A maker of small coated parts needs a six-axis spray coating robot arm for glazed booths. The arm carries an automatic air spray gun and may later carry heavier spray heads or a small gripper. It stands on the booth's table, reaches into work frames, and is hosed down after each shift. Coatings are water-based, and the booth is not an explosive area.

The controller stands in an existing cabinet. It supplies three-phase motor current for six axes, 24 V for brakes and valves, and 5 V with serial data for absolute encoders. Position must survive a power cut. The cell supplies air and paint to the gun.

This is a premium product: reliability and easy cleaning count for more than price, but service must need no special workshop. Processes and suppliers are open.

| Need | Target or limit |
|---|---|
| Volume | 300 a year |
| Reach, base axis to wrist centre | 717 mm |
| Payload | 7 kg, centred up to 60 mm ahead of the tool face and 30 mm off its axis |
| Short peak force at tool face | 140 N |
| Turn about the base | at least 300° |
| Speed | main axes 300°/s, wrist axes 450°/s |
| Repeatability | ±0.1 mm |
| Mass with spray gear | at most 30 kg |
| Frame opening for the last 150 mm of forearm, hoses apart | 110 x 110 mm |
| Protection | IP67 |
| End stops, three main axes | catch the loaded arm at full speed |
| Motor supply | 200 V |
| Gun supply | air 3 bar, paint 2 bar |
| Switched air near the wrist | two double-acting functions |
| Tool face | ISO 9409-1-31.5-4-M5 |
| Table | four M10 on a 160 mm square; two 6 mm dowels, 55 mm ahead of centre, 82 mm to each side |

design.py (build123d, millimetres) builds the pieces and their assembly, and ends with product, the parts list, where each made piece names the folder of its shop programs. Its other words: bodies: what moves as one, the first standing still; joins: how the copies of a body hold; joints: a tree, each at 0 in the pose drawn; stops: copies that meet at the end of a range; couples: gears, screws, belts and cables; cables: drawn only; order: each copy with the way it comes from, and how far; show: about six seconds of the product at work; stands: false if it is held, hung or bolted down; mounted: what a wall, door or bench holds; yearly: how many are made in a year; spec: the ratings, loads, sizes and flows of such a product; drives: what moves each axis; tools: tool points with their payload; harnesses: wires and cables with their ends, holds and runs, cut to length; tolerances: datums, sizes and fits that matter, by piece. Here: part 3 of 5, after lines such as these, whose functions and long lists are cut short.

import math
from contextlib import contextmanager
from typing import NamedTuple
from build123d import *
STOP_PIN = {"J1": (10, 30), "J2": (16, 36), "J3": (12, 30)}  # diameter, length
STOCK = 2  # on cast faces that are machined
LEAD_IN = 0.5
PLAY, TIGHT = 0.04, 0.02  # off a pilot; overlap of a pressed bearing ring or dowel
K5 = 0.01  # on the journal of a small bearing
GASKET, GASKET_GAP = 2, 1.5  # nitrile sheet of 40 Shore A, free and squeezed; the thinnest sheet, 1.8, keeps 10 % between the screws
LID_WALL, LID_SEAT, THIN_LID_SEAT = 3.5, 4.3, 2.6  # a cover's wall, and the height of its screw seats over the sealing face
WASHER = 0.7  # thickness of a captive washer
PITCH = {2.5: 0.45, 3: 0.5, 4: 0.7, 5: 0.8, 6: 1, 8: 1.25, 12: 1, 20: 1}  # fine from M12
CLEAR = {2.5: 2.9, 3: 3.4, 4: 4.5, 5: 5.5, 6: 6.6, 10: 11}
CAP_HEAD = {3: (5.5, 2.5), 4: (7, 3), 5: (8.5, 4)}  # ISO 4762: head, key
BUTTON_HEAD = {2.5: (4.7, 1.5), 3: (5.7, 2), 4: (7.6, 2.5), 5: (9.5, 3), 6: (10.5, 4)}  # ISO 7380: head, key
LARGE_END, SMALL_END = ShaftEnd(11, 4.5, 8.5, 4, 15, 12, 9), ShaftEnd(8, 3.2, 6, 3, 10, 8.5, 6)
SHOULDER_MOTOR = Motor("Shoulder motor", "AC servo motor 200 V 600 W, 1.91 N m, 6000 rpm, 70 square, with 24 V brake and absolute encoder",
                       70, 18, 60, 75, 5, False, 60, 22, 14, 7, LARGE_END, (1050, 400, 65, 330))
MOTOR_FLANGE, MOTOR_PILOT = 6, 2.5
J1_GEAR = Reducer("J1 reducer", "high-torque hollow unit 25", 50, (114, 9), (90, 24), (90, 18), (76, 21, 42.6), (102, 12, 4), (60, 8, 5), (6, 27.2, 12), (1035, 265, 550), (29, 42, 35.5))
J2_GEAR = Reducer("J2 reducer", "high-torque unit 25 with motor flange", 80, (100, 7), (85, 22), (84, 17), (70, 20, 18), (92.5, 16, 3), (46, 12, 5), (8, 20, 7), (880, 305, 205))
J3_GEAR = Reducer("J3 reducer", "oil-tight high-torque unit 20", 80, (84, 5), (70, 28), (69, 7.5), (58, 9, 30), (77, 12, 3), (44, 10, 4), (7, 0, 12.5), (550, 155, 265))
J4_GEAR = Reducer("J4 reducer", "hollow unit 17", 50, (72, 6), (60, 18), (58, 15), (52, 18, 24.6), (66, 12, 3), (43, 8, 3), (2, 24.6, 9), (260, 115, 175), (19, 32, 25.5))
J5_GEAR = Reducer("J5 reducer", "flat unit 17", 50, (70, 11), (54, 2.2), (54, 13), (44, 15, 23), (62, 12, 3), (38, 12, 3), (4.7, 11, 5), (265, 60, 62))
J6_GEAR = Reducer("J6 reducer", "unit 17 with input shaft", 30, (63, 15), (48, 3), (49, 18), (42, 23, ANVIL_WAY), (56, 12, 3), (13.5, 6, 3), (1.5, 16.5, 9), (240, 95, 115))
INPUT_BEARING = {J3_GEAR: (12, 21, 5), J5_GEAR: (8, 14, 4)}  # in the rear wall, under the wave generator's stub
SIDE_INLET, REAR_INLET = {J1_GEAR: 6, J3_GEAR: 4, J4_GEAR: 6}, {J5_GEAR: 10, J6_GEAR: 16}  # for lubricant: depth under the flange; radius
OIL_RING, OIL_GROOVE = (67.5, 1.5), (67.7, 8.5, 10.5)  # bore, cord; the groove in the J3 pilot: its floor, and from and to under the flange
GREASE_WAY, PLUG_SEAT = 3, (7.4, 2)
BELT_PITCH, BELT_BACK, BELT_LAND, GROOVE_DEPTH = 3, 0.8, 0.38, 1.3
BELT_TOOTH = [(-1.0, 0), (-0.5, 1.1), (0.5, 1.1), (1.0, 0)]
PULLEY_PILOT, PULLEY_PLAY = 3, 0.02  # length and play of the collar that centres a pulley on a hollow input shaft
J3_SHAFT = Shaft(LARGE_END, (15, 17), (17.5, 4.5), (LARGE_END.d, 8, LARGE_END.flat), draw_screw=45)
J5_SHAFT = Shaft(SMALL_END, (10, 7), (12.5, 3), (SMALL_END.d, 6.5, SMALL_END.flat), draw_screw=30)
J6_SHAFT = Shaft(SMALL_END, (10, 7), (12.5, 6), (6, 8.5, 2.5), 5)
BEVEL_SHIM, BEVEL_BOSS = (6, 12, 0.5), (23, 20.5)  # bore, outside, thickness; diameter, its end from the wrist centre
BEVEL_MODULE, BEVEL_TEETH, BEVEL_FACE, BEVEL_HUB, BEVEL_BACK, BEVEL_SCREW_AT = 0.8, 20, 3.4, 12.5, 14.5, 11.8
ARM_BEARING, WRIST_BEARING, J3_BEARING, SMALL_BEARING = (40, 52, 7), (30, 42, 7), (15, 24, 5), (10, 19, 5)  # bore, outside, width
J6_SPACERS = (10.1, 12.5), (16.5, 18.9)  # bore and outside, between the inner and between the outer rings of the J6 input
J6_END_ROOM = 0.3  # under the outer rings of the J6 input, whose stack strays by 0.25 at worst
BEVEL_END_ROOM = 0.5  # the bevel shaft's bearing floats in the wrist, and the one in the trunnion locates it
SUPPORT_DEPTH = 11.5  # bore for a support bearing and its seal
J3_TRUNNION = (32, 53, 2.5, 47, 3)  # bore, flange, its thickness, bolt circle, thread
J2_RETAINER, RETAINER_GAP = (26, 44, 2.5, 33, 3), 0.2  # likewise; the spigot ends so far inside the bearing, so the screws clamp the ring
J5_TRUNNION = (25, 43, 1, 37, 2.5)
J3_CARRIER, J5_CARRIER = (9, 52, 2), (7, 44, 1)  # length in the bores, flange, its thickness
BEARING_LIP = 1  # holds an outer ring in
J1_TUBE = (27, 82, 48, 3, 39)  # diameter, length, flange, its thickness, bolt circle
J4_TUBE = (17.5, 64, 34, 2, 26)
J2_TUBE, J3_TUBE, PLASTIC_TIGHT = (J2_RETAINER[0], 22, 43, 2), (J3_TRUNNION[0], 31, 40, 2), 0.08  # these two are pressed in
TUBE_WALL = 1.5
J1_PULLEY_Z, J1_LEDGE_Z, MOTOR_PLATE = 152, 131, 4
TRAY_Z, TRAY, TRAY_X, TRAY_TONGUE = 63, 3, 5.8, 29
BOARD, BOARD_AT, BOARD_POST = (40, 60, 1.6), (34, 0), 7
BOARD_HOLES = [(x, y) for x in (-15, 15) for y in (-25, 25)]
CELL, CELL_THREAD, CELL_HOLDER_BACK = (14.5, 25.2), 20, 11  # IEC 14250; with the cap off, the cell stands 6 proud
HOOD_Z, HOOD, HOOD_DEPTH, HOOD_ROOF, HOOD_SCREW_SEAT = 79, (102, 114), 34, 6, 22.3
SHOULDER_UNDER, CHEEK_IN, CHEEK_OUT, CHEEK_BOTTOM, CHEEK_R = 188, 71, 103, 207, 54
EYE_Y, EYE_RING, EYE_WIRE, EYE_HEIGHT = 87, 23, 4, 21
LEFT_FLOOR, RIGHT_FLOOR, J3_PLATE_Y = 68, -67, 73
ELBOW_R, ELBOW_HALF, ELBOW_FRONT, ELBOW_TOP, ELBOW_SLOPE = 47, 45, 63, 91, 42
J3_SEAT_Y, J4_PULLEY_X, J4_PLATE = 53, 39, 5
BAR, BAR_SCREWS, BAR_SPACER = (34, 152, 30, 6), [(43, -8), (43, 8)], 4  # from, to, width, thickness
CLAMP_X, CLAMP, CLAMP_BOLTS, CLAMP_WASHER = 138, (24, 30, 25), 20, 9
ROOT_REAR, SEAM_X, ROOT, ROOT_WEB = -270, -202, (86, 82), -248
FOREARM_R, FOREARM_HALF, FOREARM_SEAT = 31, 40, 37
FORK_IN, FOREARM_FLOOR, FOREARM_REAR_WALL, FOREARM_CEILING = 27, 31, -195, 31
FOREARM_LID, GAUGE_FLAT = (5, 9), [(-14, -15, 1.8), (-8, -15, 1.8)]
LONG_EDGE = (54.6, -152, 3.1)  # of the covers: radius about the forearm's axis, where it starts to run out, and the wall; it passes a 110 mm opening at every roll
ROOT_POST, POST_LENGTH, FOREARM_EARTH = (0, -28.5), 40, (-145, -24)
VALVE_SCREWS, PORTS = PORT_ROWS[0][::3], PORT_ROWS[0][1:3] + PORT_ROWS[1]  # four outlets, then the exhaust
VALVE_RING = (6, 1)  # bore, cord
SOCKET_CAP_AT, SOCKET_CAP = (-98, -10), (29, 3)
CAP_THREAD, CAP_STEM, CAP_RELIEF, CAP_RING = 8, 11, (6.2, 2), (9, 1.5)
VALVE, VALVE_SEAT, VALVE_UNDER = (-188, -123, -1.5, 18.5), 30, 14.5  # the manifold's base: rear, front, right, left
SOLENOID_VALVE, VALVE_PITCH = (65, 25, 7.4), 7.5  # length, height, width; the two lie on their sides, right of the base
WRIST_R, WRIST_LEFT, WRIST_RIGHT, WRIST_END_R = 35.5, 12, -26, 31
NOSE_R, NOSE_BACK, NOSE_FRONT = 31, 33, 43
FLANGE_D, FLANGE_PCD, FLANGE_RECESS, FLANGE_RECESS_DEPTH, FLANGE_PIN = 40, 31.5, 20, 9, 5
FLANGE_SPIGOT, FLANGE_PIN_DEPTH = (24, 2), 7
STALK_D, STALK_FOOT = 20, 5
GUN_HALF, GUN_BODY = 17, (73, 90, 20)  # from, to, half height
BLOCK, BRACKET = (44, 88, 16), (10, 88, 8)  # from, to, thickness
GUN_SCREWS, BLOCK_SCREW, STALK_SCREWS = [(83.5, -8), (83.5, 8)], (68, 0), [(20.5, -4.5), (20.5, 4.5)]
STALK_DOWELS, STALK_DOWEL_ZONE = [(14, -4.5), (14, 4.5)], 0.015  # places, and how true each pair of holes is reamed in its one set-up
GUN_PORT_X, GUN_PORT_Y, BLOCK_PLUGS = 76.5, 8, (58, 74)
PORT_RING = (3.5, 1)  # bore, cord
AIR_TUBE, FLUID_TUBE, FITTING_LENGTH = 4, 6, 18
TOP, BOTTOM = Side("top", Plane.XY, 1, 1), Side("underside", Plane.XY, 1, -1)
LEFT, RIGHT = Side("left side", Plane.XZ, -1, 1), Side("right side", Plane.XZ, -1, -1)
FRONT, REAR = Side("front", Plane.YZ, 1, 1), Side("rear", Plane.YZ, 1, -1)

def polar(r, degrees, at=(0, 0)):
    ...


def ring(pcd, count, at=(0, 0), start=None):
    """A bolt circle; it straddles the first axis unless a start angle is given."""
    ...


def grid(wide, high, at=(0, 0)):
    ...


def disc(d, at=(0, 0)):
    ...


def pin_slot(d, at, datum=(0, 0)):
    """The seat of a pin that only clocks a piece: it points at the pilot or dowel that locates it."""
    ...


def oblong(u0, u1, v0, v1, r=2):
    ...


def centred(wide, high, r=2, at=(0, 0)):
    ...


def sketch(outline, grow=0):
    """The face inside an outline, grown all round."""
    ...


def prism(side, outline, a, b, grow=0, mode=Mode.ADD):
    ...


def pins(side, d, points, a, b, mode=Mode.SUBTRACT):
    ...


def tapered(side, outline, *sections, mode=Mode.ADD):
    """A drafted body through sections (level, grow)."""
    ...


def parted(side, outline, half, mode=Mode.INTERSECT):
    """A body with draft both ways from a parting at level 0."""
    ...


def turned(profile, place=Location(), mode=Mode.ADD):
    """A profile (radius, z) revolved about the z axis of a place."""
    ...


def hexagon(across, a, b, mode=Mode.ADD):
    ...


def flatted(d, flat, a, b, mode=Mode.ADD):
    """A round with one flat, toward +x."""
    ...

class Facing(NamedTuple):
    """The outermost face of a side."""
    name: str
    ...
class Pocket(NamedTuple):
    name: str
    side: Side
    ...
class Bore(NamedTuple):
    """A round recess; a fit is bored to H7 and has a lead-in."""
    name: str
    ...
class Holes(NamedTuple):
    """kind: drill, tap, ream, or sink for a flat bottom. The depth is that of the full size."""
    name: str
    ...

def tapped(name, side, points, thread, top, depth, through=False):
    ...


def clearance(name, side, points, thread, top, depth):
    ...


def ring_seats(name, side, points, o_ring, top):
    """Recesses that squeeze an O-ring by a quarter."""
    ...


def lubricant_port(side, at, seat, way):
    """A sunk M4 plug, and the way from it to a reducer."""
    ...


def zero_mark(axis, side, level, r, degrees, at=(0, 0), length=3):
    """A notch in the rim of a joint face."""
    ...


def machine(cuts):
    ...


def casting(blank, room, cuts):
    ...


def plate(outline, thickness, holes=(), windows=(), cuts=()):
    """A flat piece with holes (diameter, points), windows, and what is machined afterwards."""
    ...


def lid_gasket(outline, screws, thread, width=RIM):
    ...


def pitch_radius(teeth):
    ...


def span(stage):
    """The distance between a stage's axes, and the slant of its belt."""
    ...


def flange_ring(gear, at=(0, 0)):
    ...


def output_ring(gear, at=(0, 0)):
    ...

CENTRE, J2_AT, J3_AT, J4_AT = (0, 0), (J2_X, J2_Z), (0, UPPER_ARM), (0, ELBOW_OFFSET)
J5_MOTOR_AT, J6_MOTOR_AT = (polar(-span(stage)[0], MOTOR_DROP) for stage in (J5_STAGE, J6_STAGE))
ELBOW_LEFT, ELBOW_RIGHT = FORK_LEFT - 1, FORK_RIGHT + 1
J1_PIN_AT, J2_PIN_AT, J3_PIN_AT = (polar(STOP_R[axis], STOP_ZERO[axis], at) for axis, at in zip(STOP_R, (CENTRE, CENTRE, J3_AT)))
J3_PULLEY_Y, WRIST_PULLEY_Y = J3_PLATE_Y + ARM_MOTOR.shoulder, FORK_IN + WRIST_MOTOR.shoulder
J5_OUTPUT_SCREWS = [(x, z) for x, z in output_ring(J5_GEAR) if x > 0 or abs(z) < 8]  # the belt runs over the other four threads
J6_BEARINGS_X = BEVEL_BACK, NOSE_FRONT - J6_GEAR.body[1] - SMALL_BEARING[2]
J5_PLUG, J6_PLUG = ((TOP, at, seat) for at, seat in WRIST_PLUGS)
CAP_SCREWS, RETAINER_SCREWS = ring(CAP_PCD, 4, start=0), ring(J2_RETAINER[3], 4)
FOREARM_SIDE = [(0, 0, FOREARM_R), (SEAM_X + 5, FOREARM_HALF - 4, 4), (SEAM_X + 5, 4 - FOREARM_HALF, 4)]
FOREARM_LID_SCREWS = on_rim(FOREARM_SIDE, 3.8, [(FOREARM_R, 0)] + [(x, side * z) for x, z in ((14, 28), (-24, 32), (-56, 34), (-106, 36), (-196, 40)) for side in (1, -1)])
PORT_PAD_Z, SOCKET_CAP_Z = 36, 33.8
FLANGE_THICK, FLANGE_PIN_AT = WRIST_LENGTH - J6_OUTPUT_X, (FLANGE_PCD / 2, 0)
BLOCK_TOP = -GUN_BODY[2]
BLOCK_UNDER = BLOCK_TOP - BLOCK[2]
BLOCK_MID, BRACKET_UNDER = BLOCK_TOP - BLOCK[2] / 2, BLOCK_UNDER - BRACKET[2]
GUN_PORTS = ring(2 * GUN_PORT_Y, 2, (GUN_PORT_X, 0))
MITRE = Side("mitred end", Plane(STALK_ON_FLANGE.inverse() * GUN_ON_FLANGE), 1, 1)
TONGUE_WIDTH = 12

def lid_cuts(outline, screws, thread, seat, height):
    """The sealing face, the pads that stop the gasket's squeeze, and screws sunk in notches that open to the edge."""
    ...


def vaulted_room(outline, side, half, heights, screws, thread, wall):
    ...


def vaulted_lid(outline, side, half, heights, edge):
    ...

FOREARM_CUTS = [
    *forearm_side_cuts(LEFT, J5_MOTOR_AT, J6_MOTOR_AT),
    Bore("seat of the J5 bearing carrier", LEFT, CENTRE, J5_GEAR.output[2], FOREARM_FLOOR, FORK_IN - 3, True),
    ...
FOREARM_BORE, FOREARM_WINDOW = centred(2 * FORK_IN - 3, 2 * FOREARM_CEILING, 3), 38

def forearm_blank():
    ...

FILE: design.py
def forearm_room():
    with BuildPart() as room:
        prism(FRONT, FOREARM_BORE, SEAM_X - 4, -120)
        prism(FRONT, oblong(VALVE[2] - SOLENOID_VALVE[1] - 1, -10, VALVE_UNDER - 3.5, FOREARM_CEILING), SEAM_X - 4, VALVE[1] + 2)
        prism(FRONT, oblong(-20, 22, -FOREARM_CEILING - 2.5, 0, 2), SEAM_X - 4, -138)  # the wires pass under the J6 motor
        prism(FRONT, centred(2 * FORK_IN - 3, 2 * FOREARM_CEILING - 5, 3), -121, -72)
        tapered(FRONT, centred(2 * FORK_IN - 5, 2 * FOREARM_CEILING - 7, 14), (-73, 0), (-61, -12))
        prism(LEFT, disc(FOREARM_WINDOW, J6_MOTOR_AT), 0, FOREARM_SEAT + 4)
        prism(RIGHT, disc(FOREARM_WINDOW, J5_MOTOR_AT), -FOREARM_SEAT - 4, 0)
        pins(TOP, 2 * CAP_THREAD, [SOCKET_CAP_AT], SOCKET_CAP_Z - CAP_STEM - 0.5, SOCKET_CAP_Z)
        prism(TOP, oblong(*VALVE), VALVE_SEAT - STOCK, FOREARM_HALF, mode=Mode.SUBTRACT)
    return room.part


def make_forearm():
    return casting(forearm_blank(), forearm_room(), FOREARM_CUTS)


FOREARM_COVER_CUTS = lid_cuts(FOREARM_SIDE, FOREARM_LID_SCREWS, 3, THIN_LID_SEAT, FOREARM_LID[1]) + [
    Pocket("gauge flat", TOP, [GAUGE_FLAT], FOREARM_LID[1], FOREARM_LID[1] - 1),
]


def long_edges(shape, wall=0):
    """Rounds a cover's long edges about the forearm's axis; toward the rear the rounding runs out."""
    r, end = LONG_EDGE[0] - wall, LONG_EDGE[1]
    with BuildPart() as piece:
        add(shape)
        turned([(0, end - 70), (r + 10, end - 70), (r, end), (r, 50), (0, 50)], FRONT.place(0, (0, -FOREARM_SEAT - GASKET_GAP)), Mode.INTERSECT)
    return piece.part


def forearm_cover_blank():
    return long_edges(vaulted_lid(FOREARM_SIDE, FRONT, FOREARM_HALF, FOREARM_LID, 2))


def forearm_cover_room():
    return long_edges(vaulted_room(FOREARM_SIDE, FRONT, FOREARM_HALF, FOREARM_LID, FOREARM_LID_SCREWS, 3, 3.3), LONG_EDGE[2])


def make_forearm_cover():
    return casting(forearm_cover_blank(), forearm_cover_room(), FOREARM_COVER_CUTS)


def make_forearm_gasket():
    return lid_gasket(FOREARM_SIDE, FOREARM_LID_SCREWS, 3)


CONNECTOR_CAP_PROFILE = [(0, -CAP_STEM), (CAP_THREAD / 2 - 0.9, -CAP_STEM), (CAP_THREAD / 2, 0.9 - CAP_STEM), (CAP_THREAD / 2, 0),
                         (SOCKET_CAP[0] / 2, 0), (SOCKET_CAP[0] / 2, SOCKET_CAP[1] - 0.8), (SOCKET_CAP[0] / 2 - 0.8, SOCKET_CAP[1]), (0, SOCKET_CAP[1])]


def make_connector_cap():
    neck, relief = CAP_RELIEF[0] / 2, CAP_RELIEF[1]
    with BuildPart() as cap:
        turned(CONNECTOR_CAP_PROFILE)
        turned([(neck, -relief), (CAP_THREAD, -relief), (CAP_THREAD, 0), (neck, 0)], mode=Mode.SUBTRACT)
    return cap.part


# ======== Wrist

WRIST_CUTS = [
    Pocket("seat of the J5 reducer", LEFT, [oblong(-48, NOSE_BACK, -48, 48, 9)], WRIST_LEFT + 3, WRIST_LEFT),
    Bore("room for the J5 flange", LEFT, CENTRE, J5_GEAR.flange[0] + 1, WRIST_R + 1, WRIST_LEFT),
    Bore("pilot of the J5 reducer", LEFT, CENTRE, J5_GEAR.body[0], WRIST_LEFT, WRIST_LEFT - 3, True),
    Bore("room for the bevel gears", LEFT, CENTRE, 24, WRIST_LEFT - 3, -11),
    Pocket("window over the driven bevel", LEFT, [oblong(4, J5_GEAR.body[0] / 2 - 1, -4.6, 4.6, 3.5)], WRIST_LEFT - 3, WRIST_LEFT - 5.5),
    tapped("J5 flange screws", LEFT, flange_ring(J5_GEAR), 3, WRIST_LEFT, 6),
    Pocket("right end of the barrel", RIGHT, [oblong(-48, NOSE_BACK, -48, 48, 9)], WRIST_RIGHT - 3, WRIST_RIGHT),
    Bore("seat of bearing and seal", RIGHT, CENTRE, WRIST_BEARING[1] - TIGHT, WRIST_RIGHT, WRIST_RIGHT + SUPPORT_DEPTH, True, boss=BEVEL_BOSS[0]),
    Bore("relief under the inner ring", RIGHT, CENTRE, WRIST_BEARING[1] - 4, WRIST_RIGHT + SUPPORT_DEPTH, WRIST_RIGHT + SUPPORT_DEPTH + 1, boss=BEVEL_BOSS[0]),
    Bore("end of the bearing boss", RIGHT, CENTRE, BEVEL_BOSS[0] + 4, WRIST_RIGHT, -BEVEL_BOSS[1]),
    Bore("seat of the bevel shaft's bearing", RIGHT, CENTRE, SMALL_BEARING[1] + K5, -BEVEL_BOSS[1], BEVEL_END_ROOM - BEVEL_BACK - BEVEL_SHIM[2], True),
    Bore("way of the driving bevel", RIGHT, CENTRE, 17.6, -BEVEL_BACK - BEVEL_SHIM[2], -10),
    zero_mark("J5", RIGHT, WRIST_RIGHT, WRIST_END_R, -90),
    Facing("seat of the J6 reducer", FRONT, NOSE_FRONT),
    Bore("pilot of the J6 reducer", FRONT, CENTRE, J6_GEAR.body[0], NOSE_FRONT, NOSE_FRONT - 3.5, True),
    Bore("seat of the J6 input bearings", FRONT, CENTRE, SMALL_BEARING[1] + K5, NOSE_FRONT - 3.5, BEVEL_BACK - J6_END_ROOM, True),
    Bore("way of the driven bevel", FRONT, CENTRE, 17.6, BEVEL_BACK, 6),
    tapped("J6 flange screws", FRONT, flange_ring(J6_GEAR), 3, NOSE_FRONT, 6),
    *lubricant_port(*J5_PLUG, 23),
    *lubricant_port(*J6_PLUG, NOSE_R - REAR_INLET[J6_GEAR]),
]


def wrist_barrel():
    with BuildPart() as barrel:
        with BuildSketch():
            with BuildLine():
                right, left = (WRIST_END_R - 0.8, WRIST_RIGHT - 3), (WRIST_R - 0.5, WRIST_LEFT + 3)
                Polyline(left, (0, left[1]), (0, right[1]), right)
                ThreePointArc(right, (WRIST_R, 5), left)
            make_face()
        revolve(axis=Axis.Y)
        turned([(0, 10), (23, 10), (25, 26), (NOSE_R - 2, NOSE_BACK + 2), (0, NOSE_BACK + 2)], FRONT.place(0))
        parted(TOP, oblong(-50, 50, WRIST_RIGHT - STOCK, WRIST_LEFT + STOCK), 40)
    return barrel.part


def wrist_blank():
    with BuildPart() as wrist:
        prism(FRONT, disc(2 * NOSE_R), NOSE_BACK - 2, NOSE_FRONT + 4)
        parted(TOP, oblong(NOSE_BACK + 0.2, NOSE_FRONT + STOCK, -50, 50), 40)
        add(wrist_barrel())
    return wrist.part


def make_wrist():
    return casting(wrist_blank(), None, WRIST_CUTS)


# ======== Turned pieces


def lathe_piece(profile, cuts=()):
    with BuildPart() as piece:
        turned(profile)
        machine(cuts)
    return piece.part


def flanged_sleeve(bore, d, length, flange, thick):
    """The profile of a sleeve that hangs below its flange, with a lead-in at each mouth."""
    c, r, inner = 0.4, d / 2, bore / 2
    return [(inner + c, -length), (r - c, -length), (r, c - length), (r, 0), (flange / 2, 0), (flange / 2, thick), (inner + c, thick), (inner, thick - c), (inner, c - length)]


def carrier_profile(gear, bearing, length, flange, thick):
    """Centres a reducer's output in its cheek. The output screws clamp its flange, and its lip holds the pulley shaft's bearing in."""
    seat = (bearing[1] - TIGHT / 2) / 2
    sleeve = flanged_sleeve(2 * seat, gear.output[2] - PLAY / 2, length, flange, thick)
    return [*sleeve[:6], (seat - BEARING_LIP, thick), (seat - BEARING_LIP, 0), (seat, 0), sleeve[-1]]


def j5_trunnion_profile():
    """Slides into the wrist's support bearing; its lip takes the thrust of the driving bevel."""
    bore, flange, thick = J5_TRUNNION[:3]
    seat, mouth = (SMALL_BEARING[1] - TIGHT / 2) / 2, BEVEL_BOSS[1] + 1 - FOREARM_FLOOR
    sleeve = flanged_sleeve(bore, WRIST_BEARING[0] - PLAY / 2, WRIST_RIGHT + SUPPORT_DEPTH + FOREARM_FLOOR, flange, thick)
    return [*sleeve[:6], (seat - BEARING_LIP, thick), (seat - BEARING_LIP, 0), (seat, 0), (seat, mouth + LEAD_IN), (seat + LEAD_IN, mouth), (bore / 2, mouth), sleeve[-1]]


def shaft_step(shaft):
    return -shaft.journal[1] - shaft.collar[1] - shaft.inner_journal


def shaft_profile(shaft):
    c, top, end, collar, journal, drive = 0.3, shaft.end.hub - 0.3, (shaft.end.d - PLAY) / 2, shaft.collar[0] / 2, (shaft.journal[0] + K5) / 2, (shaft.drive[0] - PLAY) / 2
    step = shaft_step(shaft)
    tip, under = step - shaft.drive[1], step + shaft.inner_journal
    inner = [(journal - c, step), (journal, step + c), (journal, under)] if shaft.inner_journal else []
    return [(0, tip), (drive - c, tip), (drive, tip + c), (drive, step), *inner, (collar, under), (collar, -shaft.journal[1]),
            (journal, -shaft.journal[1]), (journal, -c), (journal - c, 0), (end, 0), (end, top - c), (end - c, top), (0, top)]


def shaft_cuts(shaft):
    top, step, thread = shaft.end.hub - 0.3, shaft_step(shaft), shaft.end.screw
    return [
        Pocket("flat for the pulley", TOP, [oblong(shaft.end.flat - PLAY / 2, 16, -11, 11, 4.5)], top, 0),
        clearance("draw screw", TOP, [CENTRE], thread, top, top - step + shaft.drive[1]) if shaft.draw_screw else tapped("end screw", TOP, [CENTRE], thread, top, 2 * thread + 1),
        Pocket("driving flat", BOTTOM, [oblong(shaft.drive[2] - PLAY / 2, 16, -11, 11, 4.5)], step - shaft.drive[1], step),
    ]


def spacer_profile(bore, d, length):
    c, r, inner = 0.2, d / 2, bore / 2
    return [(inner + c, 0), (r - c, 0), (r, c), (r, length - c), (r - c, length), (inner + c, length), (inner, length - c), (inner, c)]


def sleeve_holes(pcd, count, thread, thick, start=None):
    return [clearance("flange screws", TOP, ring(pcd, count, start=start), thread, thick, thick)]


J1_CABLE_TUBE_PROFILE, J1_CABLE_TUBE_CUTS = flanged_sleeve(J1_TUBE[0] - 2 * TUBE_WALL, *J1_TUBE[:4]), sleeve_holes(J1_TUBE[4], 3, 3, J1_TUBE[3], 0)
J4_CABLE_TUBE_PROFILE, J4_CABLE_TUBE_CUTS = flanged_sleeve(J4_TUBE[0] - 2 * TUBE_WALL, *J4_TUBE[:4]), sleeve_holes(J4_TUBE[4], 3, 3, J4_TUBE[3], 0)
J2_CABLE_TUBE_PROFILE, J3_CABLE_TUBE_PROFILE = (flanged_sleeve(d - 2 * TUBE_WALL, d + PLASTIC_TIGHT, *rest) for d, *rest in (J2_TUBE, J3_TUBE))
J2_CABLE_TUBE_CUTS = [Holes("room for the screw heads", TOP, RETAINER_SCREWS, 6, J2_TUBE[3], J2_TUBE[3], through=True)]
J2_BEARING_RETAINER_PROFILE = spacer_profile(J2_RETAINER[0] + 0.4, *J2_RETAINER[1:3])
J2_BEARING_RETAINER_CUTS = sleeve_holes(J2_RETAINER[3], 4, J2_RETAINER[4], J2_RETAINER[2])
J3_TRUNNION_PROFILE = flanged_sleeve(J3_TRUNNION[0], ARM_BEARING[0] - PLAY / 2, ELBOW_RIGHT + SUPPORT_DEPTH - RIGHT_FLOOR, *J3_TRUNNION[1:3])
J5_TRUNNION_PROFILE = j5_trunnion_profile()
J3_TRUNNION_CUTS, J5_TRUNNION_CUTS = (sleeve_holes(t[3], 4, t[4], t[2]) for t in (J3_TRUNNION, J5_TRUNNION))
J3_BEARING_CARRIER_PROFILE, J3_BEARING_CARRIER_CUTS = carrier_profile(J3_GEAR, J3_BEARING, *J3_CARRIER), sleeve_holes(*J3_GEAR.output_screws, J3_CARRIER[2])
J5_BEARING_CARRIER_PROFILE, J5_BEARING_CARRIER_CUTS = carrier_profile(J5_GEAR, SMALL_BEARING, *J5_CARRIER), [clearance("flange screws", TOP, J5_OUTPUT_SCREWS, 3, J5_CARRIER[2], J5_CARRIER[2])]
J6_INNER_SPACER_PROFILE, J6_OUTER_SPACER_PROFILE = (spacer_profile(*sizes, J6_BEARINGS_X[1] - J6_BEARINGS_X[0] - SMALL_BEARING[2]) for sizes in J6_SPACERS)
TOOL_FLANGE_PROFILE = [
    (0, -FLANGE_SPIGOT[1]), (FLANGE_SPIGOT[0] / 2 - 0.5, -FLANGE_SPIGOT[1]), ((FLANGE_SPIGOT[0] - PLAY) / 2, 0.5 - FLANGE_SPIGOT[1]), ((FLANGE_SPIGOT[0] - PLAY) / 2, 0),
    (FLANGE_D / 2, 0), (FLANGE_D / 2, FLANGE_THICK - 0.5), (FLANGE_D / 2 - 0.5, FLANGE_THICK), (FLANGE_RECESS / 2 + 0.5, FLANGE_THICK),
    (FLANGE_RECESS / 2, FLANGE_THICK - 0.5), (FLANGE_RECESS / 2, FLANGE_THICK - FLANGE_RECESS_DEPTH), (0, FLANGE_THICK - FLANGE_RECESS_DEPTH)]
TOOL_FLANGE_CUTS = [
    tapped("tool screws", TOP, ring(FLANGE_PCD, 4), 5, FLANGE_THICK, 8.5),
    zero_mark("J6", TOP, FLANGE_THICK, FLANGE_D / 2, -90, length=5),
    Holes("pin hole", TOP, [FLANGE_PIN_AT], FLANGE_PIN, FLANGE_THICK, FLANGE_PIN_DEPTH, "ream"),
    Holes("dowel to the J6 output", TOP, [FLANGE_PIN_AT], FLANGE_PIN - TIGHT, FLANGE_THICK - FLANGE_PIN_DEPTH, FLANGE_THICK - FLANGE_PIN_DEPTH, "ream", True),
    clearance("J6 output screws", TOP, output_ring(J6_GEAR), 3, FLANGE_THICK - FLANGE_RECESS_DEPTH, FLANGE_THICK - FLANGE_RECESS_DEPTH + FLANGE_SPIGOT[1]),
]
STALK_PROFILE = [(0, -3), (FLANGE_RECESS / 2 - 0.5, -3), ((FLANGE_RECESS - PLAY) / 2, -2.5), ((FLANGE_RECESS - PLAY) / 2, 0), (FLANGE_D / 2, 0),
                 (FLANGE_D / 2, STALK_FOOT - 0.5), (FLANGE_D / 2 - 0.5, STALK_FOOT), (STALK_D / 2, STALK_FOOT), (STALK_D / 2, 53), (0, 53)]
STALK_CUTS = [
    clearance("tool screws", BOTTOM, ring(FLANGE_PCD, 4), 5, 0, STALK_FOOT),
    Holes("pin hole", BOTTOM, [FLANGE_PIN_AT], FLANGE_PIN - TIGHT, 0, STALK_FOOT, "ream", True),
    Facing("mitre", MITRE, BRACKET_UNDER),
    tapped("bracket screws", MITRE, STALK_SCREWS, 4, BRACKET_UNDER, 9),
    Holes("bracket dowels", MITRE, STALK_DOWELS, 3 - TIGHT, BRACKET_UNDER, 4.5, "ream"),
]


def make_j1_cable_tube():
    return lathe_piece(J1_CABLE_TUBE_PROFILE, J1_CABLE_TUBE_CUTS)


def make_j2_bearing_retainer():
    return lathe_piece(J2_BEARING_RETAINER_PROFILE, J2_BEARING_RETAINER_CUTS)


def make_j2_cable_tube():
    return lathe_piece(J2_CABLE_TUBE_PROFILE, J2_CABLE_TUBE_CUTS)


def make_j3_cable_tube():
    return lathe_piece(J3_CABLE_TUBE_PROFILE)


def make_j4_cable_tube():
    return lathe_piece(J4_CABLE_TUBE_PROFILE, J4_CABLE_TUBE_CUTS)


def make_j3_trunnion():
    return lathe_piece(J3_TRUNNION_PROFILE, J3_TRUNNION_CUTS)


def make_j5_trunnion():
    return lathe_piece(J5_TRUNNION_PROFILE, J5_TRUNNION_CUTS)


def make_j3_bearing_carrier():
    return lathe_piece(J3_BEARING_CARRIER_PROFILE, J3_BEARING_CARRIER_CUTS)


def make_j5_bearing_carrier():
    return lathe_piece(J5_BEARING_CARRIER_PROFILE, J5_BEARING_CARRIER_CUTS)


def make_j3_pulley_shaft():
    return lathe_piece(shaft_profile(J3_SHAFT), shaft_cuts(J3_SHAFT))


def make_j5_pulley_shaft():
    return lathe_piece(shaft_profile(J5_SHAFT), shaft_cuts(J5_SHAFT))


def make_j6_pulley_shaft():
    return lathe_piece(shaft_profile(J6_SHAFT), shaft_cuts(J6_SHAFT))


def make_j6_inner_spacer():
    return lathe_piece(J6_INNER_SPACER_PROFILE)


def make_j6_outer_spacer():
    return lathe_piece(J6_OUTER_SPACER_PROFILE)


def make_tool_flange():
    return lathe_piece(TOOL_FLANGE_PROFILE, TOOL_FLANGE_CUTS)


def make_stalk():
    return lathe_piece(STALK_PROFILE, STALK_CUTS)


# ======== Gun holder

GUN_BRACKET_CUTS = [
    clearance("gun and block screws", TOP, GUN_SCREWS + [BLOCK_SCREW], 4, BRACKET[2], BRACKET[2]),
    Holes("heads of the stalk screws", TOP, STALK_SCREWS, 7.5, BRACKET[2], 4, "sink"),
    clearance("stalk screws", TOP, STALK_SCREWS, 4, BRACKET[2] - 4, BRACKET[2] - 4),
    Holes("dowels", TOP, STALK_DOWELS, 3, BRACKET[2], BRACKET[2] + 1, "ream"),
]
GUN_INLETS = ring(2 * GUN_PORT_Y, 2, (0, BLOCK_MID), 0)
GUN_BLOCK_CUTS = [
    Facing("face toward the bracket", BOTTOM, BLOCK_UNDER),
    tapped("block screw", BOTTOM, [BLOCK_SCREW], 4, BLOCK_UNDER, 9.5),
    Facing("face toward the gun", TOP, BLOCK_TOP),
    clearance("gun screws", TOP, GUN_SCREWS, 4, BLOCK_TOP, BLOCK[2]),
    Holes("ports to the gun", TOP, GUN_PORTS, 3, BLOCK_TOP, BLOCK[2] / 2),
    ring_seats("O-rings of the ports", TOP, GUN_PORTS, PORT_RING, BLOCK_TOP),
    Facing("right side", RIGHT, -GUN_HALF),
    Facing("left side", LEFT, GUN_HALF),
    tapped("side ports", LEFT, [(x, BLOCK_MID) for x in BLOCK_PLUGS], 6, GUN_HALF, 7.5),
    Facing("nozzle end", FRONT, BLOCK[1]),
    Facing("inlet end", REAR, BLOCK[0]),
    tapped("inlets", REAR, GUN_INLETS, 5, BLOCK[0], 6),
    Holes("air and fluid ways", REAR, GUN_INLETS, 4, BLOCK[0], GUN_PORT_X - BLOCK[0] + 1.5),
]
GUN_BRACKET_OUTLINE = oblong(*BRACKET[:2], -GUN_HALF, GUN_HALF, 4)


def make_gun_bracket():
    return plate(GUN_BRACKET_OUTLINE, BRACKET[2], cuts=GUN_BRACKET_CUTS)


def make_gun_block():
    with BuildPart() as block:
        with Locations((BLOCK[0], -GUN_HALF, BLOCK_UNDER)):
            Box(BLOCK[1] - BLOCK[0], 2 * GUN_HALF, BLOCK[2], align=Align.MIN)
        machine(GUN_BLOCK_CUTS)
    return block.part


# ======== Bought pieces


def make_cap_screw(d, length, washer=0):
    (head, key), top = CAP_HEAD[d], d + WASHER * bool(washer)
    with BuildPart() as screw:
        turned([(0, -length), (0.38 * d, -length), (d / 2, 0.12 * d - length), (d / 2, 0), (head / 2, 0), (head / 2, top - 0.1 * d), (0.45 * head, top), (0, top)])
        if washer:
            prism(TOP, disc(washer), 0, WASHER)
        hexagon(key, top - 0.55 * d, top, Mode.SUBTRACT)
    return screw.part


def make_button_screw(d, length, washer=0):
    (head, key), seat = BUTTON_HEAD[d], WASHER * bool(washer)
    with BuildPart() as screw:
        with BuildSketch(Plane.XZ):
            with BuildLine():
                rim, crown = (head / 2, seat + 0.08 * d), (0.65 * key, seat + 0.55 * d)
                Polyline(crown, (0, crown[1]), (0, -length), (0.38 * d, -length), (d / 2, 0.12 * d - length), (d / 2, 0), (head / 2, 0), rim)
                RadiusArc(rim, crown, -0.6 * head)
            make_face()
        revolve(axis=Axis.Z)
        if washer:
            prism(TOP, disc(washer), 0, seat)
        hexagon(key, seat + 0.15 * d, d, Mode.SUBTRACT)
    return screw.part


def make_set_screw(d, length):
    with BuildPart() as screw:
        turned([(0, -length), (0.38 * d, -length), (d / 2, 0.12 * d - length), (d / 2, 0), (0, 0)])
        hexagon(d / 2, -0.4 * d, 0, Mode.SUBTRACT)
    return screw.part


def make_sealing_plug(d, length, bore=0):
    with BuildPart() as plug:
        turned([(bore / 2, -length), (d / 2, -length), (d / 2, 0), (3.6, 0), (3.6, 1.5), (3.1, 2), (bore / 2, 2)])
        hexagon(2.5, 0, 2, Mode.SUBTRACT)
    return plug.part


def make_relief_valve():
    with BuildPart() as valve:
        hexagon(15, 0, 6)
        prism(TOP, disc(12), -5, 0)
        pins(TOP, 8, [CENTRE], -5, 4.8)
        pins(FRONT, 3, [(y, 3) for y in (-2, 2)], -9, 9)
    return valve.part


def make_hexagon_plug():
    with BuildPart() as plug:
        hexagon(10, 0, 4)
        turned([(0, -6), (3, -6), (3, 0), (4, 0), (4, 5), (3, 6), (0, 6)])
    return plug.part


def make_dowel(d, length):
    return lathe_piece([(0, 0), (d / 2 - 0.3, 0), (d / 2, 0.8), (d / 2, length - 0.8), (d / 2 - 0.3, length), (0, length)])


def make_plain_ring(bore, d, length):
    return plate(disc(d), length, [(bore, [CENTRE])])


def make_wear_sleeve(shaft, d, length):
    return lathe_piece(spacer_profile(shaft - 0.07, d, length))


def make_board_post():
    return plate(disc(4.2), BOARD_POST + TRAY, [(3, [CENTRE])])


def make_bar_spacer():
    return plate(disc(10), BAR_SPACER, [(4.3, [CENTRE])])


def make_tie_post():
    with BuildPart() as post:
        hexagon(5.5, 0, POST_LENGTH)
        prism(TOP, disc(3), -4, 0)
    return post.part


TIE_BRIDGE, TIE_HEIGHT = 8.5, 5


def make_tie_mount():
    with BuildPart() as mount:
        prism(TOP, oblong(-4, TIE_BRIDGE + 4.5, -4, 4), 0, 2)
        prism(TOP, centred(9, 8, 2, (TIE_BRIDGE, 0)), 0, TIE_HEIGHT)
        prism(LEFT, centred(4.5, 2, 0.4, (TIE_BRIDGE, 2.6)), -5, 5, mode=Mode.SUBTRACT)
        pins(TOP, CLEAR[3], [CENTRE], 0, 2)
    return mount.part


def make_bearing_ring(sizes, outer):
    bore, outside, width = sizes
    fit, land = (outside / 2, (outside * 2 + bore) / 6) if outer else (bore / 2, (outside + bore * 2) / 6)
    with BuildPart() as bearing:
        turned([(fit, 0), (land, 0), (land, width), (fit, width)])
        if outer:  # balls, cage and shields
            inner = (outside + bore * 2) / 6 + 0.05
            turned([(land, 0.3), (inner, 0.3), (inner, width - 0.3), (land, width - 0.3)])
    return bearing.part


def make_lip_seal(sizes):
    """One lip faces in and one faces out, with grease between them."""
    r, out, w = sizes[0] / 2, sizes[1] / 2 + 0.03, sizes[2]
    outer_lip = [(r + 1.8, w), (r + 1.3, 0.85 * w), (r + 0.4, w), (r - 0.15, 0.92 * w)]
    inner_lip = [(r + 0.8, 0.6 * w), (r - 0.15, 0.3 * w), (r + 0.8, 0.1 * w), (r + 1.5, 0.1 * w)]
    return lathe_piece([(out, 0), (out, w), *outer_lip, *inner_lip, (r + 1.5, 0.6 * w), (out - 1.2, 0.6 * w), (out - 1.2, 0)])


def motor_shaft(motor):
    return motor.end.d + 3


def motor_sockets(motor):
    """The mouths of the power socket and the encoder socket. A bare encoder's lead runs forward to a socket on the brake."""
    if motor.kit:
        return (motor.square / 2, 0, 5 - motor.stator), (motor.square / 2, 0, 5 - motor.stator - motor.brake)
    return (motor.square / 2, 0, -motor.stator - motor.brake / 2), (motor.square / 2, 0, -motor.stator - motor.brake - motor.encoder / 2)


def socket(mouth, wide, high, deep, inner):
    prism(FRONT, centred(wide + 2.4, high + 2.4, 0.8, (0, mouth[2])), inner, mouth[0])
    prism(FRONT, centred(wide + 0.2, high + 0.2, 0.1, (0, mouth[2])), mouth[0] - deep, mouth[0] + 1, mode=Mode.SUBTRACT)


def power_socket(motor):
    socket(motor_sockets(motor)[0], 9.9, 6.9, 6.2, 8)  # Micro-Fit 2x3


def encoder_socket(motor):
    socket(motor_sockets(motor)[1], 7.6, 4.2, 3.2, 8)  # JST GH 5


def make_motor_stator(motor):
    screws = ring(motor.pcd, 4)
    with BuildPart() as stator:
        prism(TOP, centred(motor.square, motor.square, motor.corner), -motor.stator, 0)
        prism(TOP, disc(motor.pilot), 0, MOTOR_PILOT)
        for at in ring(motor.pcd + 8, 4):
            prism(TOP, centred(10 + motor.screw, 10 + motor.screw, 4, at), -motor.stator, -MOTOR_FLANGE, mode=Mode.SUBTRACT)
        pins(TOP, motor.screw if motor.tapped else CLEAR[motor.screw], screws, -MOTOR_FLANGE, 0)
        if motor.kit:
            power_socket(motor)
        prism(TOP, disc(0.55 * motor.square), -motor.stator, -MOTOR_FLANGE, mode=Mode.SUBTRACT)
        pins(TOP, motor_shaft(motor) + 0.1, [CENTRE], -motor.stator, MOTOR_PILOT)
    return stator.part


def make_motor_brake(motor):
    with BuildPart() as brake:
        prism(TOP, disc(motor.kit[0] if motor.kit else motor.square - 4), -motor.stator - motor.brake, -motor.stator)
        (encoder_socket if motor.kit else power_socket)(motor)
        pins(TOP, motor_shaft(motor) + 0.1, [CENTRE], -motor.stator - motor.brake, -motor.stator)
    return brake.part


def make_motor_encoder(motor):
    top = -motor.stator - motor.brake
    with BuildPart() as encoder:
        prism(TOP, disc(motor.kit[1] if motor.kit else 0.5 * motor.square + 12), top - motor.encoder, top)
        fillet(encoder.edges().sort_by(Axis.Z)[0], 3)
        if not motor.kit:
            encoder_socket(motor)
        pins(TOP, motor_shaft(motor) + 1, [CENTRE], top - 4, top)
    return encoder.part


def make_motor_rotor(motor):
    shaft, magnets, tail, tip = motor_shaft(motor) / 2, 0.275 * motor.square - 0.5, -motor.stator - motor.brake - 3, motor.shoulder + motor.end.hub - 0.3
    with BuildPart() as rotor:
        turned([(0, tail), (shaft, tail), (shaft, 3 - motor.stator), (magnets, 3 - motor.stator), (magnets, -MOTOR_FLANGE - 2), (shaft, -MOTOR_FLANGE - 2), (shaft, motor.shoulder), (0, motor.shoulder)])
        flatted(motor.end.d - PLAY, motor.end.flat - PLAY / 2, motor.shoulder, tip)
        pins(TOP, motor.end.screw, [CENTRE], tip - 2 * motor.end.screw - 1, tip)
    return rotor.part


def wave_span(gear):
    low = gear.rear[0] - gear.body[1] + 0.5
    return low, low + gear.rear[2]


def output_thread_depth(gear):
    return 1.5 * gear.output_screws[2] + 1


REAR_THREADS = {J1_GEAR: (ring(J1_TUBE[4], 3, start=0), 3, 5.5), J2_GEAR: (ring(SHOULDER_MOTOR.pcd, 4), SHOULDER_MOTOR.screw, 7.5)}  # points, thread, depth
OUTPUT_RECESS = {J6_GEAR: FLANGE_SPIGOT}
INPUT_END = {J1_GEAR: (SHOULDER_UNDER - J1_PULLEY_Z, -8), J4_GEAR: (J4_PULLEY_X - ELBOW_FRONT, 4.5)}  # face, thread length
INPUT_SHAFT = {J3_GEAR: (J3_SHAFT, J3_PULLEY_Y - J3_SEAT_Y, 20), J5_GEAR: (J5_SHAFT, WRIST_PULLEY_Y - WRIST_LEFT, 14)}  # shaft, its pulley's seat, the generator's hub


def input_socket(gear):
    """The mouth and the floor of the wave generator's socket, and the end of its tapped stub."""
    shaft, seat, _ = INPUT_SHAFT[gear]
    mouth = seat + shaft_step(shaft)
    return mouth, mouth - shaft.drive[1] - 0.5, wave_span(gear)[0] - INPUT_BEARING[gear][2]

def make_reducer_housing(gear):
    """Circular spline and outer ring of the crossed roller bearing."""
    (flange, thick), (body, depth), (collar, height), inner, hole = gear.flange, gear.body, gear.collar, gear.output[0] / 2 + 0.05, gear.rear[1] / 2
    pilot, floor = (body - PLAY) / 2, gear.rear[0] - depth
    with BuildPart() as housing:
        turned([(hole, -depth), (pilot - 0.6, -depth), (pilot, 0.6 - depth), (pilot, 0), (flange / 2, 0), (flange / 2, thick - 0.4), (flange / 2 - 0.4, thick),
                (collar / 2, thick), (collar / 2, height), (inner, height), (inner, floor), (hole, floor)])
        pins(TOP, CLEAR[gear.screws[2]], flange_ring(gear), 0, thick)
        if gear in REAR_THREADS:
            points, thread, length = REAR_THREADS[gear]
            pins(TOP, thread, points, -depth, length - depth)
        if gear is J1_GEAR:
            prism(TOP, pin_slot(STOP_PIN["J1"][0], J1_PIN_AT), 0, thick, mode=Mode.SUBTRACT)
        if gear is J2_GEAR:
            pins(TOP, SHOULDER_MOTOR.pilot + PLAY, [CENTRE], -depth, MOTOR_PILOT + 0.5 - depth)
        if gear in INPUT_BEARING:
            pins(TOP, INPUT_BEARING[gear][1], [CENTRE], floor - INPUT_BEARING[gear][2], floor)
        if gear in SIDE_INLET:
            pins(LEFT, GREASE_WAY, [(0, -SIDE_INLET[gear])], -body * (gear is J3_GEAR), body)
        if gear is J3_GEAR:
            turned([(OIL_GROOVE[0] / 2, -OIL_GROOVE[1]), (OIL_GROOVE[0] / 2, -OIL_GROOVE[2]), (body, -OIL_GROOVE[2]), (body, -OIL_GROOVE[1])], mode=Mode.SUBTRACT)
        if gear in REAR_INLET:
            pins(TOP, GREASE_WAY, ring(2 * REAR_INLET[gear], 2), -depth, floor)
        if gear is J6_GEAR:  # the fixed zero mark, and the seams between its rings
            machine([zero_mark("J6", TOP, height, collar / 2, 180)])
            for z in (thick / 3, 2 * thick / 3):
                turned([(flange / 2 - 0.4, z), (flange / 2 + 0.1, z - 0.5), (flange / 2 + 0.1, z + 0.5)], mode=Mode.SUBTRACT)
    return housing.part


def make_reducer_output(gear):
    """Flexspline cup and inner ring of the crossed roller bearing."""
    (d, top, bore), low, (recess, sunk) = gear.output, wave_span(gear)[0], OUTPUT_RECESS.get(gear, (0, 0))
    r, hub = (d - PLAY) / 2, top - sunk - output_thread_depth(gear) - 1
    with BuildPart() as output:
        turned([(bore / 2, hub), (r - 0.8, hub), (r - 0.8, low), (r, low), (r, top - 0.4), (r - 0.4, top), (bore / 2, top)])
        if recess:
            pins(TOP, recess, [CENTRE], top - sunk, top)
            prism(TOP, pin_slot(FLANGE_PIN, FLANGE_PIN_AT), top - 5.5, top, mode=Mode.SUBTRACT)
        if gear is J3_GEAR:  # the oil seal on the wave generator's hub
            turned([(INPUT_SHAFT[gear][2] / 2 + 0.05, z) for z in (hub, hub + 4)] + [(bore / 2, hub + 4), (bore / 2, hub)])
        pins(TOP, gear.output_screws[2], output_ring(gear), hub + 1, top)
    return output.part


def make_wave_generator(gear):
    low, high = wave_span(gear)
    with BuildPart() as wave:
        prism(TOP, disc(gear.output[0] - 1.8), low, high)
        if gear.hollow:
            face, length = INPUT_END[gear]
            prism(TOP, disc(gear.output[2] - 0.6 - PULLEY_PLAY), min(face, low), max(face, gear.output[1] - 1))
            r, c = (gear.hollow[1] - PULLEY_PLAY) / 2, math.copysign(0.3, length)
            prism(TOP, disc(2 * r), face, face + length)
            turned([(r - 0.3, face), (r + 0.3, face), (r + 0.3, face + 2 * c)], mode=Mode.SUBTRACT)
            pins(TOP, gear.hollow[0], [CENTRE], -60, 60)
            pins(TOP, 3, ring(gear.hollow[2], 6, start=0), face, face + 1.25 * length)
        elif gear is J6_GEAR:
            back = BEVEL_BACK - NOSE_FRONT
            prism(TOP, disc(J6_SHAFT.collar[0]), -gear.body[1], low)
            prism(TOP, disc(SMALL_BEARING[0] + K5), back, low)
            flatted(J6_SHAFT.drive[0] - PLAY, J6_SHAFT.drive[2] - PLAY / 2, back - J6_SHAFT.drive[1], back)
        elif gear is J2_GEAR:
            prism(TOP, disc(gear.rear[1] - 1), high - LARGE_END.hub, high)
            flatted(LARGE_END.d, LARGE_END.flat, low - 5, high, Mode.SUBTRACT)
        else:
            (shaft, _, hub), (mouth, floor, stub) = INPUT_SHAFT[gear], input_socket(gear)
            prism(TOP, disc(hub), high, mouth)
            prism(TOP, disc(INPUT_BEARING[gear][0] - PLAY), stub, low)
            flatted(shaft.end.d, shaft.end.flat, floor, mouth, Mode.SUBTRACT)
            pins(TOP, shaft.end.screw, [CENTRE], stub, floor)
    return wave.part


def make_pulley(teeth, end, hollow=(), outboard=False):
    """It has one flange, at its seat or outboard. The two of a stage are flanged on opposite sides, so the belt slides on and stays on."""
    r, flange = pitch_radius(teeth) - BELT_LAND, (end.pulley - end.belt - 0.6) / 2
    groove = [(-1.15, 0), (-0.65, GROOVE_DEPTH), (0.65, GROOVE_DEPTH), (1.15, 0)]
    corners = [(*polar(r - depth, 360 * (k + along / BELT_PITCH) / teeth), 0) for k in range(teeth) for along, depth in groove]
    with BuildPart() as pulley:
        extrude(Face(Wire.make_polygon(corners)), amount=end.pulley, dir=(0, 0, 1))
        prism(TOP, disc(2 * r + 3), *((end.pulley - flange, end.pulley) if outboard else (0, flange)))
        if hollow:
            seat = hollow[1] / 2
            turned([(seat, 0), (seat, 0.3 - PULLEY_PILOT), (seat + 0.3, -PULLEY_PILOT), (r + 1.5, -PULLEY_PILOT), (r + 1.5, 0)])
            pins(TOP, hollow[0], [CENTRE], 0, end.pulley)
            pins(TOP, CLEAR[3], ring(hollow[2], 6, start=0), 0, end.pulley)
        else:
            flatted(end.d, end.flat, 0, end.pulley, Mode.SUBTRACT)
            pins(TOP, end.washer + 1, [CENTRE], end.hub, end.pulley)
    return pulley.part


def belt_point(stage, s, out):
    """The point s along a belt from the top of its driven pulley, so far outside the pitch line."""
    (distance, slant), big, small = span(stage), pitch_radius(stage.driven), pitch_radius(stage.driver)
    run, wrap, top = distance * math.cos(slant), small * (math.pi - 2 * slant), 90 - math.degrees(slant)
    if s < run:
        return polar(s, top - 90, polar(big + out, top))
    if s < run + wrap:
        return polar(small + out, top - math.degrees((s - run) / small), (distance, 0))
    if s < 2 * run + wrap:
        return polar(s - run - wrap, -top - 90, polar(small + out, -top, (distance, 0)))
    return polar(big + out, -top - math.degrees((s - 2 * run - wrap) / big))


def make_belt(stage):
    half = stage.end.belt / 2
    teeth = [(*belt_point(stage, (k + 0.5) * BELT_PITCH + along, -BELT_LAND - depth), -half) for k in range(stage.belt) for along, depth in BELT_TOOTH]
    back = TOP.at(-half) * sketch([(0, 0, pitch_radius(stage.driven)), (span(stage)[0], 0, pitch_radius(stage.driver))], BELT_BACK)
    with BuildPart() as belt:
        extrude(Face(back.outer_wire(), [Wire.make_polygon(teeth)]), amount=stage.end.belt, dir=(0, 0, 1))
    return belt.part


def bevel_tooth(distance):
    """A tooth's section so far from the apex; each flank is three straight pieces."""
    module = BEVEL_MODULE * distance / (BEVEL_MODULE * BEVEL_TEETH / math.sqrt(2))
    flank = [(-1.6, 0.92), (-0.5, 0.86), (0, 0.72), (1, 0.26)]  # height, half thickness in modules
    corners = flank + [(h, -t) for h, t in flank[::-1]]
    return Face(Wire.make_polygon([((distance + h * module) / math.sqrt(2), t * module, (distance - h * module) / math.sqrt(2)) for h, t in corners]))


def make_mitre_gear():
    """Its apex is the origin, and its hub lies toward +z."""
    pitch, root = BEVEL_MODULE * BEVEL_TEETH / 2, 1.25 * BEVEL_MODULE / math.sqrt(2)
    cone = pitch * math.sqrt(2)
    toe = 1 - BEVEL_FACE / cone
    tooth = Solid.make_loft([bevel_tooth(d).outer_wire() for d in (cone - BEVEL_FACE + 0.05, cone - 0.05)], ruled=True)
    with BuildPart() as gear:
        turned([(0, toe * (pitch + root)), (toe * (pitch - root), toe * (pitch + root)), (pitch - root, pitch + root),
                (BEVEL_HUB / 2, 2 * pitch - BEVEL_HUB / 2), (BEVEL_HUB / 2, BEVEL_BACK), (0, BEVEL_BACK)])
        with PolarLocations(0, BEVEL_TEETH):
            add(tooth)
        flatted(J6_SHAFT.drive[0], J6_SHAFT.drive[2], 0, BEVEL_BACK, Mode.SUBTRACT)
        pins(FRONT, 3, [(0, BEVEL_SCREW_AT)], 0, BEVEL_HUB)
    return gear.part


def make_eye_bolt():
    with BuildPart() as eye:
        turned([(0, -5.5), (2.5, -5.5), (2.5, 0), (4.6, 0), (4.6, 4.5), (3.2, 5.5), (3.2, EYE_HEIGHT - EYE_RING / 2 - 1), (1.2, EYE_HEIGHT - EYE_RING / 2 + 2), (0, EYE_HEIGHT - EYE_RING / 2 + 2)])
        with Locations(Pos(0, 0, EYE_HEIGHT) * Rot(90, 0, 0)):
            Torus((EYE_RING - EYE_WIRE) / 2, EYE_WIRE / 2)
    return eye.part


def make_encoder_board():
    return plate(centred(*BOARD[:2]), BOARD[2], [(3.2, BOARD_HOLES)])


CELL_NECK, CELL_FLOOR = (3, 10), 2 - CELL_HOLDER_BACK


def make_cell_holder():
    r = CELL_THREAD / 2
    with BuildPart() as holder:
        hexagon(24, 0, CELL_NECK[0])
        turned([(0, -CELL_HOLDER_BACK), (r - 1, -CELL_HOLDER_BACK), (r - 1, -HOOD_ROOF), (r, -HOOD_ROOF), (r, CELL_NECK[1]), (0, CELL_NECK[1])])
        pins(TOP, CELL[0] + 0.5, [CENTRE], CELL_FLOOR, CELL_NECK[1])
    return holder.part


def make_cell_cap():
    low, r, contact = CELL_NECK[0], CELL_THREAD / 2, CELL_FLOOR + CELL[1]
    with BuildPart() as cap:
        turned([(0, contact), (3, contact), (3, contact + 2), (r, contact + 2), (r, low), (12.5, low), (12.5, contact + 3.5), (11.5, contact + 4.5), (0, contact + 4.5)])
        pins(TOP, 2, ring(25.6, 16), low, contact + 4.5)
    return cap.part


def make_backup_cell():
    return lathe_piece([(0, 0), (CELL[0] / 2, 0), (CELL[0] / 2, CELL[1] - 1.2), (2.2, CELL[1] - 1.2), (2.2, CELL[1]), (0, CELL[1])])


def make_tongue_sleeve():
    middle = (TRAY_X + TRAY / 2, 0)
    with BuildPart() as sleeve:
        prism(TOP, centred(TRAY + 1.6, TONGUE_WIDTH + 1.6, 1, middle), TRAY_TONGUE - 15, TRAY_TONGUE + 1)
        fillet(sleeve.edges().group_by(Axis.Z)[-1], 0.8)
        prism(TOP, centred(TRAY - 0.2, TONGUE_WIDTH - 0.4, 0.1, middle), 0, TRAY_TONGUE, mode=Mode.SUBTRACT)
    return sleeve.part


def make_o_ring(sizes):
    with BuildPart() as o_ring:
        Torus(sum(sizes) / 2, sizes[1] / 2)
    return o_ring.part


SOCKET_BACK = 9  # how far the inserts reach into the connector box


POWER_INSERT = centred(32, 63, 3.5)


def make_power_socket():
    with BuildPart() as housing:
        prism(TOP, centred(43, 93, 4), 0, 4)
        prism(TOP, centred(40, 72, 5), 4, 28)
        pins(FRONT, 6, [(y, 14) for y in (-20, 20)], -23, 23, Mode.ADD)
        prism(TOP, centred(35, 66, 3), 12, 28, mode=Mode.SUBTRACT)
        prism(TOP, POWER_INSERT, 0, 12, mode=Mode.SUBTRACT)
        pins(TOP, CLEAR[4], grid(32, 83), 0, 4)
    return housing.part


def make_power_insert():
    """It unlatches to the rear with its wires, and is small enough to pass the loop of the J1 belt."""
    with BuildPart() as insert:
        prism(TOP, POWER_INSERT, -SOCKET_BACK, 0, 1)
        prism(TOP, POWER_INSERT, 0, 12)
        for side in (1, -1):  # latches
            prism(TOP, centred(8, 2, 0.2, (0, side * 31.2)), 12, 14)
        with BuildSketch(TOP.at(12)):
            with GridLocations(4.6, 6, 6, 7):
                Circle(0.8)
        extrude(amount=9)
    return insert.part


def make_signal_socket():
    with BuildPart() as housing:
        prism(TOP, centred(26, 26, 3), 0, 3)
        turned([(0, -SOCKET_BACK), (9.8, -SOCKET_BACK), (9.8, 3), (10.5, 3), (10.5, 22), (8.5, 22), (8.5, 8), (0, 8)])
        pins(TOP, 1, ring(12.5, 12) + ring(5.5, 5), 8, 15, Mode.ADD)
        pins(TOP, CLEAR[3], grid(19.8, 19.8), 0, 3)
    return housing.part


def make_air_inlet():
    with BuildPart() as inlet:
        hexagon(17, 0, 15)
        turned([(0, -SOCKET_BACK), (4.5, -SOCKET_BACK), (4.5, -HOOD_ROOF), (6, -HOOD_ROOF), (6, 0), (0, 0)])
        turned([(0, -SOCKET_BACK), (1.5, -SOCKET_BACK), (1.5, 3), (6.58, 3), (6.58, 15), (0, 15)], mode=Mode.SUBTRACT)  # G1/4
    return inlet.part


VALVE_SOCKET, VALVE_INLET = (12, 25), (2, 25)


def make_valve_manifold():
    with BuildPart() as valve:
        prism(TOP, oblong(*VALVE, 1), VALVE_UNDER, VALVE_SEAT)
        length, height, width = SOLENOID_VALVE
        for z in (VALVE_UNDER + 0.3, VALVE_UNDER + 0.3 + VALVE_PITCH):
            prism(TOP, oblong(VALVE[0], VALVE[0] + length, VALVE[2] - height, VALVE[2], 1), z, z + width)
        pins(TOP, 5, VALVE_SCREWS, VALVE_SEAT - 7.5, VALVE_SEAT)
        pins(TOP, 2.5, PORTS, VALVE_SEAT - 5, VALVE_SEAT)
        machine([ring_seats("O-rings", TOP, VALVE_SCREWS + PORTS, VALVE_RING, VALVE_SEAT)])
        prism(REAR, centred(7.7, 4.4, 0.1, VALVE_SOCKET), VALVE[0], VALVE[0] + 3.2, mode=Mode.SUBTRACT)  # JST GH 5
        pins(REAR, 2, [VALVE_INLET], VALVE[0], VALVE[0] + 4)
    return valve.part


CLAMP_BORE = 9


def make_tube_clamp():
    with BuildPart() as clamp:
        prism(TOP, centred(*CLAMP[:2], 1.5), 0, CLAMP[2])
        pins(FRONT, CLAMP_BORE, [(0, CLAMP[2] / 2)], -CLAMP[0], CLAMP[0])
        pins(TOP, CLEAR[4], ring(CLAMP_BOLTS, 2), 0, CLAMP[2])
    return clamp.part


def make_fitting(tube):
    r = tube / 2 + 2.6
    with BuildPart() as fitting:
        hexagon(2 * r + 0.4, 0, 6)
        turned([(0, -4), (2.5, -4), (2.5, 0), (r, 0), (r, FITTING_LENGTH - 4), (r - 1.5, FITTING_LENGTH - 4), (r - 1.5, FITTING_LENGTH - 1.5), (r, FITTING_LENGTH - 1.5), (r, FITTING_LENGTH), (0, FITTING_LENGTH)])
        pins(TOP, 2.5, [CENTRE], -4, FITTING_LENGTH)
    return fitting.part


GUN_AXIS, GUN_KNOB, GUN_CAP, GUN_TIP = FRONT.place(0), 15, 95, 114


def make_gun_body():
    start, end, half = GUN_BODY
    with BuildPart() as body:
        prism(FRONT, centred(2 * GUN_HALF + 2, 2 * half, 3), start, end)
        turned([(0, start), (30, start), (30, end - 7), (GUN_HALF + 0.5, end), (0, end)], GUN_AXIS, Mode.INTERSECT)
        turned([(0, end), (12.5, end), (12.5, GUN_CAP + 6), (4, GUN_CAP + 6), (1.5, GUN_TIP), (0, GUN_TIP)], GUN_AXIS)
        prism(FRONT, disc(28), start - 8, start)
        pins(FRONT, 2.2, [CENTRE], start, GUN_TIP)
        pins(BOTTOM, 4, GUN_SCREWS, -half, 7.5 - half)
        pins(BOTTOM, 3, GUN_PORTS, -half, 2)
        pins(RIGHT, 2.5, [(GUN_PORT_X, 0)], -GUN_PORT_Y, 0)  # paint to the nozzle
        pins(FRONT, 2.5, [(GUN_PORT_Y - 1.2, 0)], GUN_PORT_X, GUN_CAP + 6)  # air to the cap
    return body.part


def make_gun_cylinder():
    with BuildPart() as cylinder:
        turned([(0, GUN_KNOB), (9, GUN_KNOB), (9, 22), (12.5, 27), (12.5, 41), (17.5, 41), (19.5, 43), (19.5, 53), (19, 53.5), (19.5, 54), (19.5, GUN_BODY[0]),
                (14, GUN_BODY[0]), (14, 47), (0, 47)], GUN_AXIS)
        pins(FRONT, 8, [CENTRE], GUN_KNOB, GUN_KNOB + 13)
    return cylinder.part


def make_gun_knob():
    with BuildPart() as knob:
        turned([(0, 0), (10.5, 0), (12.5, 2), (12.5, GUN_KNOB - 3), (10.5, GUN_KNOB), (4, GUN_KNOB), (4, GUN_KNOB + 10), (0, GUN_KNOB + 10)], GUN_AXIS)
        pins(FRONT, 2.4, ring(25.6, 18), 0, GUN_KNOB)
    return knob.part


def make_air_cap_ring():
    with BuildPart() as nut:
        turned([(12.5, GUN_CAP), (16.5, GUN_CAP), (17.5, GUN_CAP + 1), (17.5, GUN_CAP + 7), (11.5, GUN_TIP - 1), (9.5, GUN_TIP - 1), (9.5, GUN_CAP + 8), (12.5, GUN_CAP + 8)], GUN_AXIS)
    return nut.part


def make_air_cap():
    with BuildPart() as cap:
        turned([(4.8, GUN_CAP + 9), (8.2, GUN_CAP + 7.5), (8.2, GUN_CAP + 6), (11.5, GUN_CAP + 6), (11.5, GUN_CAP + 8), (9.4, GUN_CAP + 8), (9.4, GUN_TIP + 0.5), (2.6, GUN_TIP + 0.5)], GUN_AXIS)
        for z in (-7, 7):
            tapered(FRONT, disc(4.4, (0, z)), (GUN_TIP, 0), (GUN_TIP + 5, -0.7))
    return cap.part


# ======== Bill of pieces

PIECES = {}
GREY, MACHINED, BLACK = "#70736f paint", "aluminium", "#1c1c1c paint"
# Every screw, plug and set screw goes in with medium anaerobic locker, which also seals the few threads that pass a wall.
# Metal joint faces (reducer flanges, carriers, trunnions, cheek, forearm) are bedded in anaerobic flange sealant.


def made(material, finish, *names):
    PIECES.update({name: {"folder": name.lower().replace(" ", "_"), "material": material, "finish": finish} for name in names})


def bought(name, sold_as, material, finish, grams, threads=()):
    PIECES[name] = {"bought": sold_as, "material": material, "finish": finish, "grams": grams} | ({"threads": threads} if threads else {})
    return name


def standard(name, sold_as, finish="stainless steel"):
    PIECES[name] = {"bought": sold_as, "finish": finish}
    return name


def threads(d, side, points, a, b, male=False, pitch=None):
    return [{"male": male, "d": d, "pitch": pitch or PITCH[d], "from": list(side.point(a, at)), "to": list(side.point(b, at))} for at in points]


def stud(d, length):
    return threads(d, TOP, [CENTRE], 0, -length, True)


made("aluminium A356", GREY, "Base", "Connector box", "Shoulder", "Right cheek", "Cheek cover", "Upper arm", "Trunk cover", "Left arm cover", "Right arm cover",
     "Elbow", "Elbow cover", "Forearm root", "Forearm", "Forearm cover", "Wrist")
made("aluminium 5052-H32", GREY, "Bottom plate", "Cheek cap", "Clamp bar")
made("aluminium 5052-H32", MACHINED, "J4 motor plate")  # bedded in thermal paste, it leads the motor's heat to the elbow
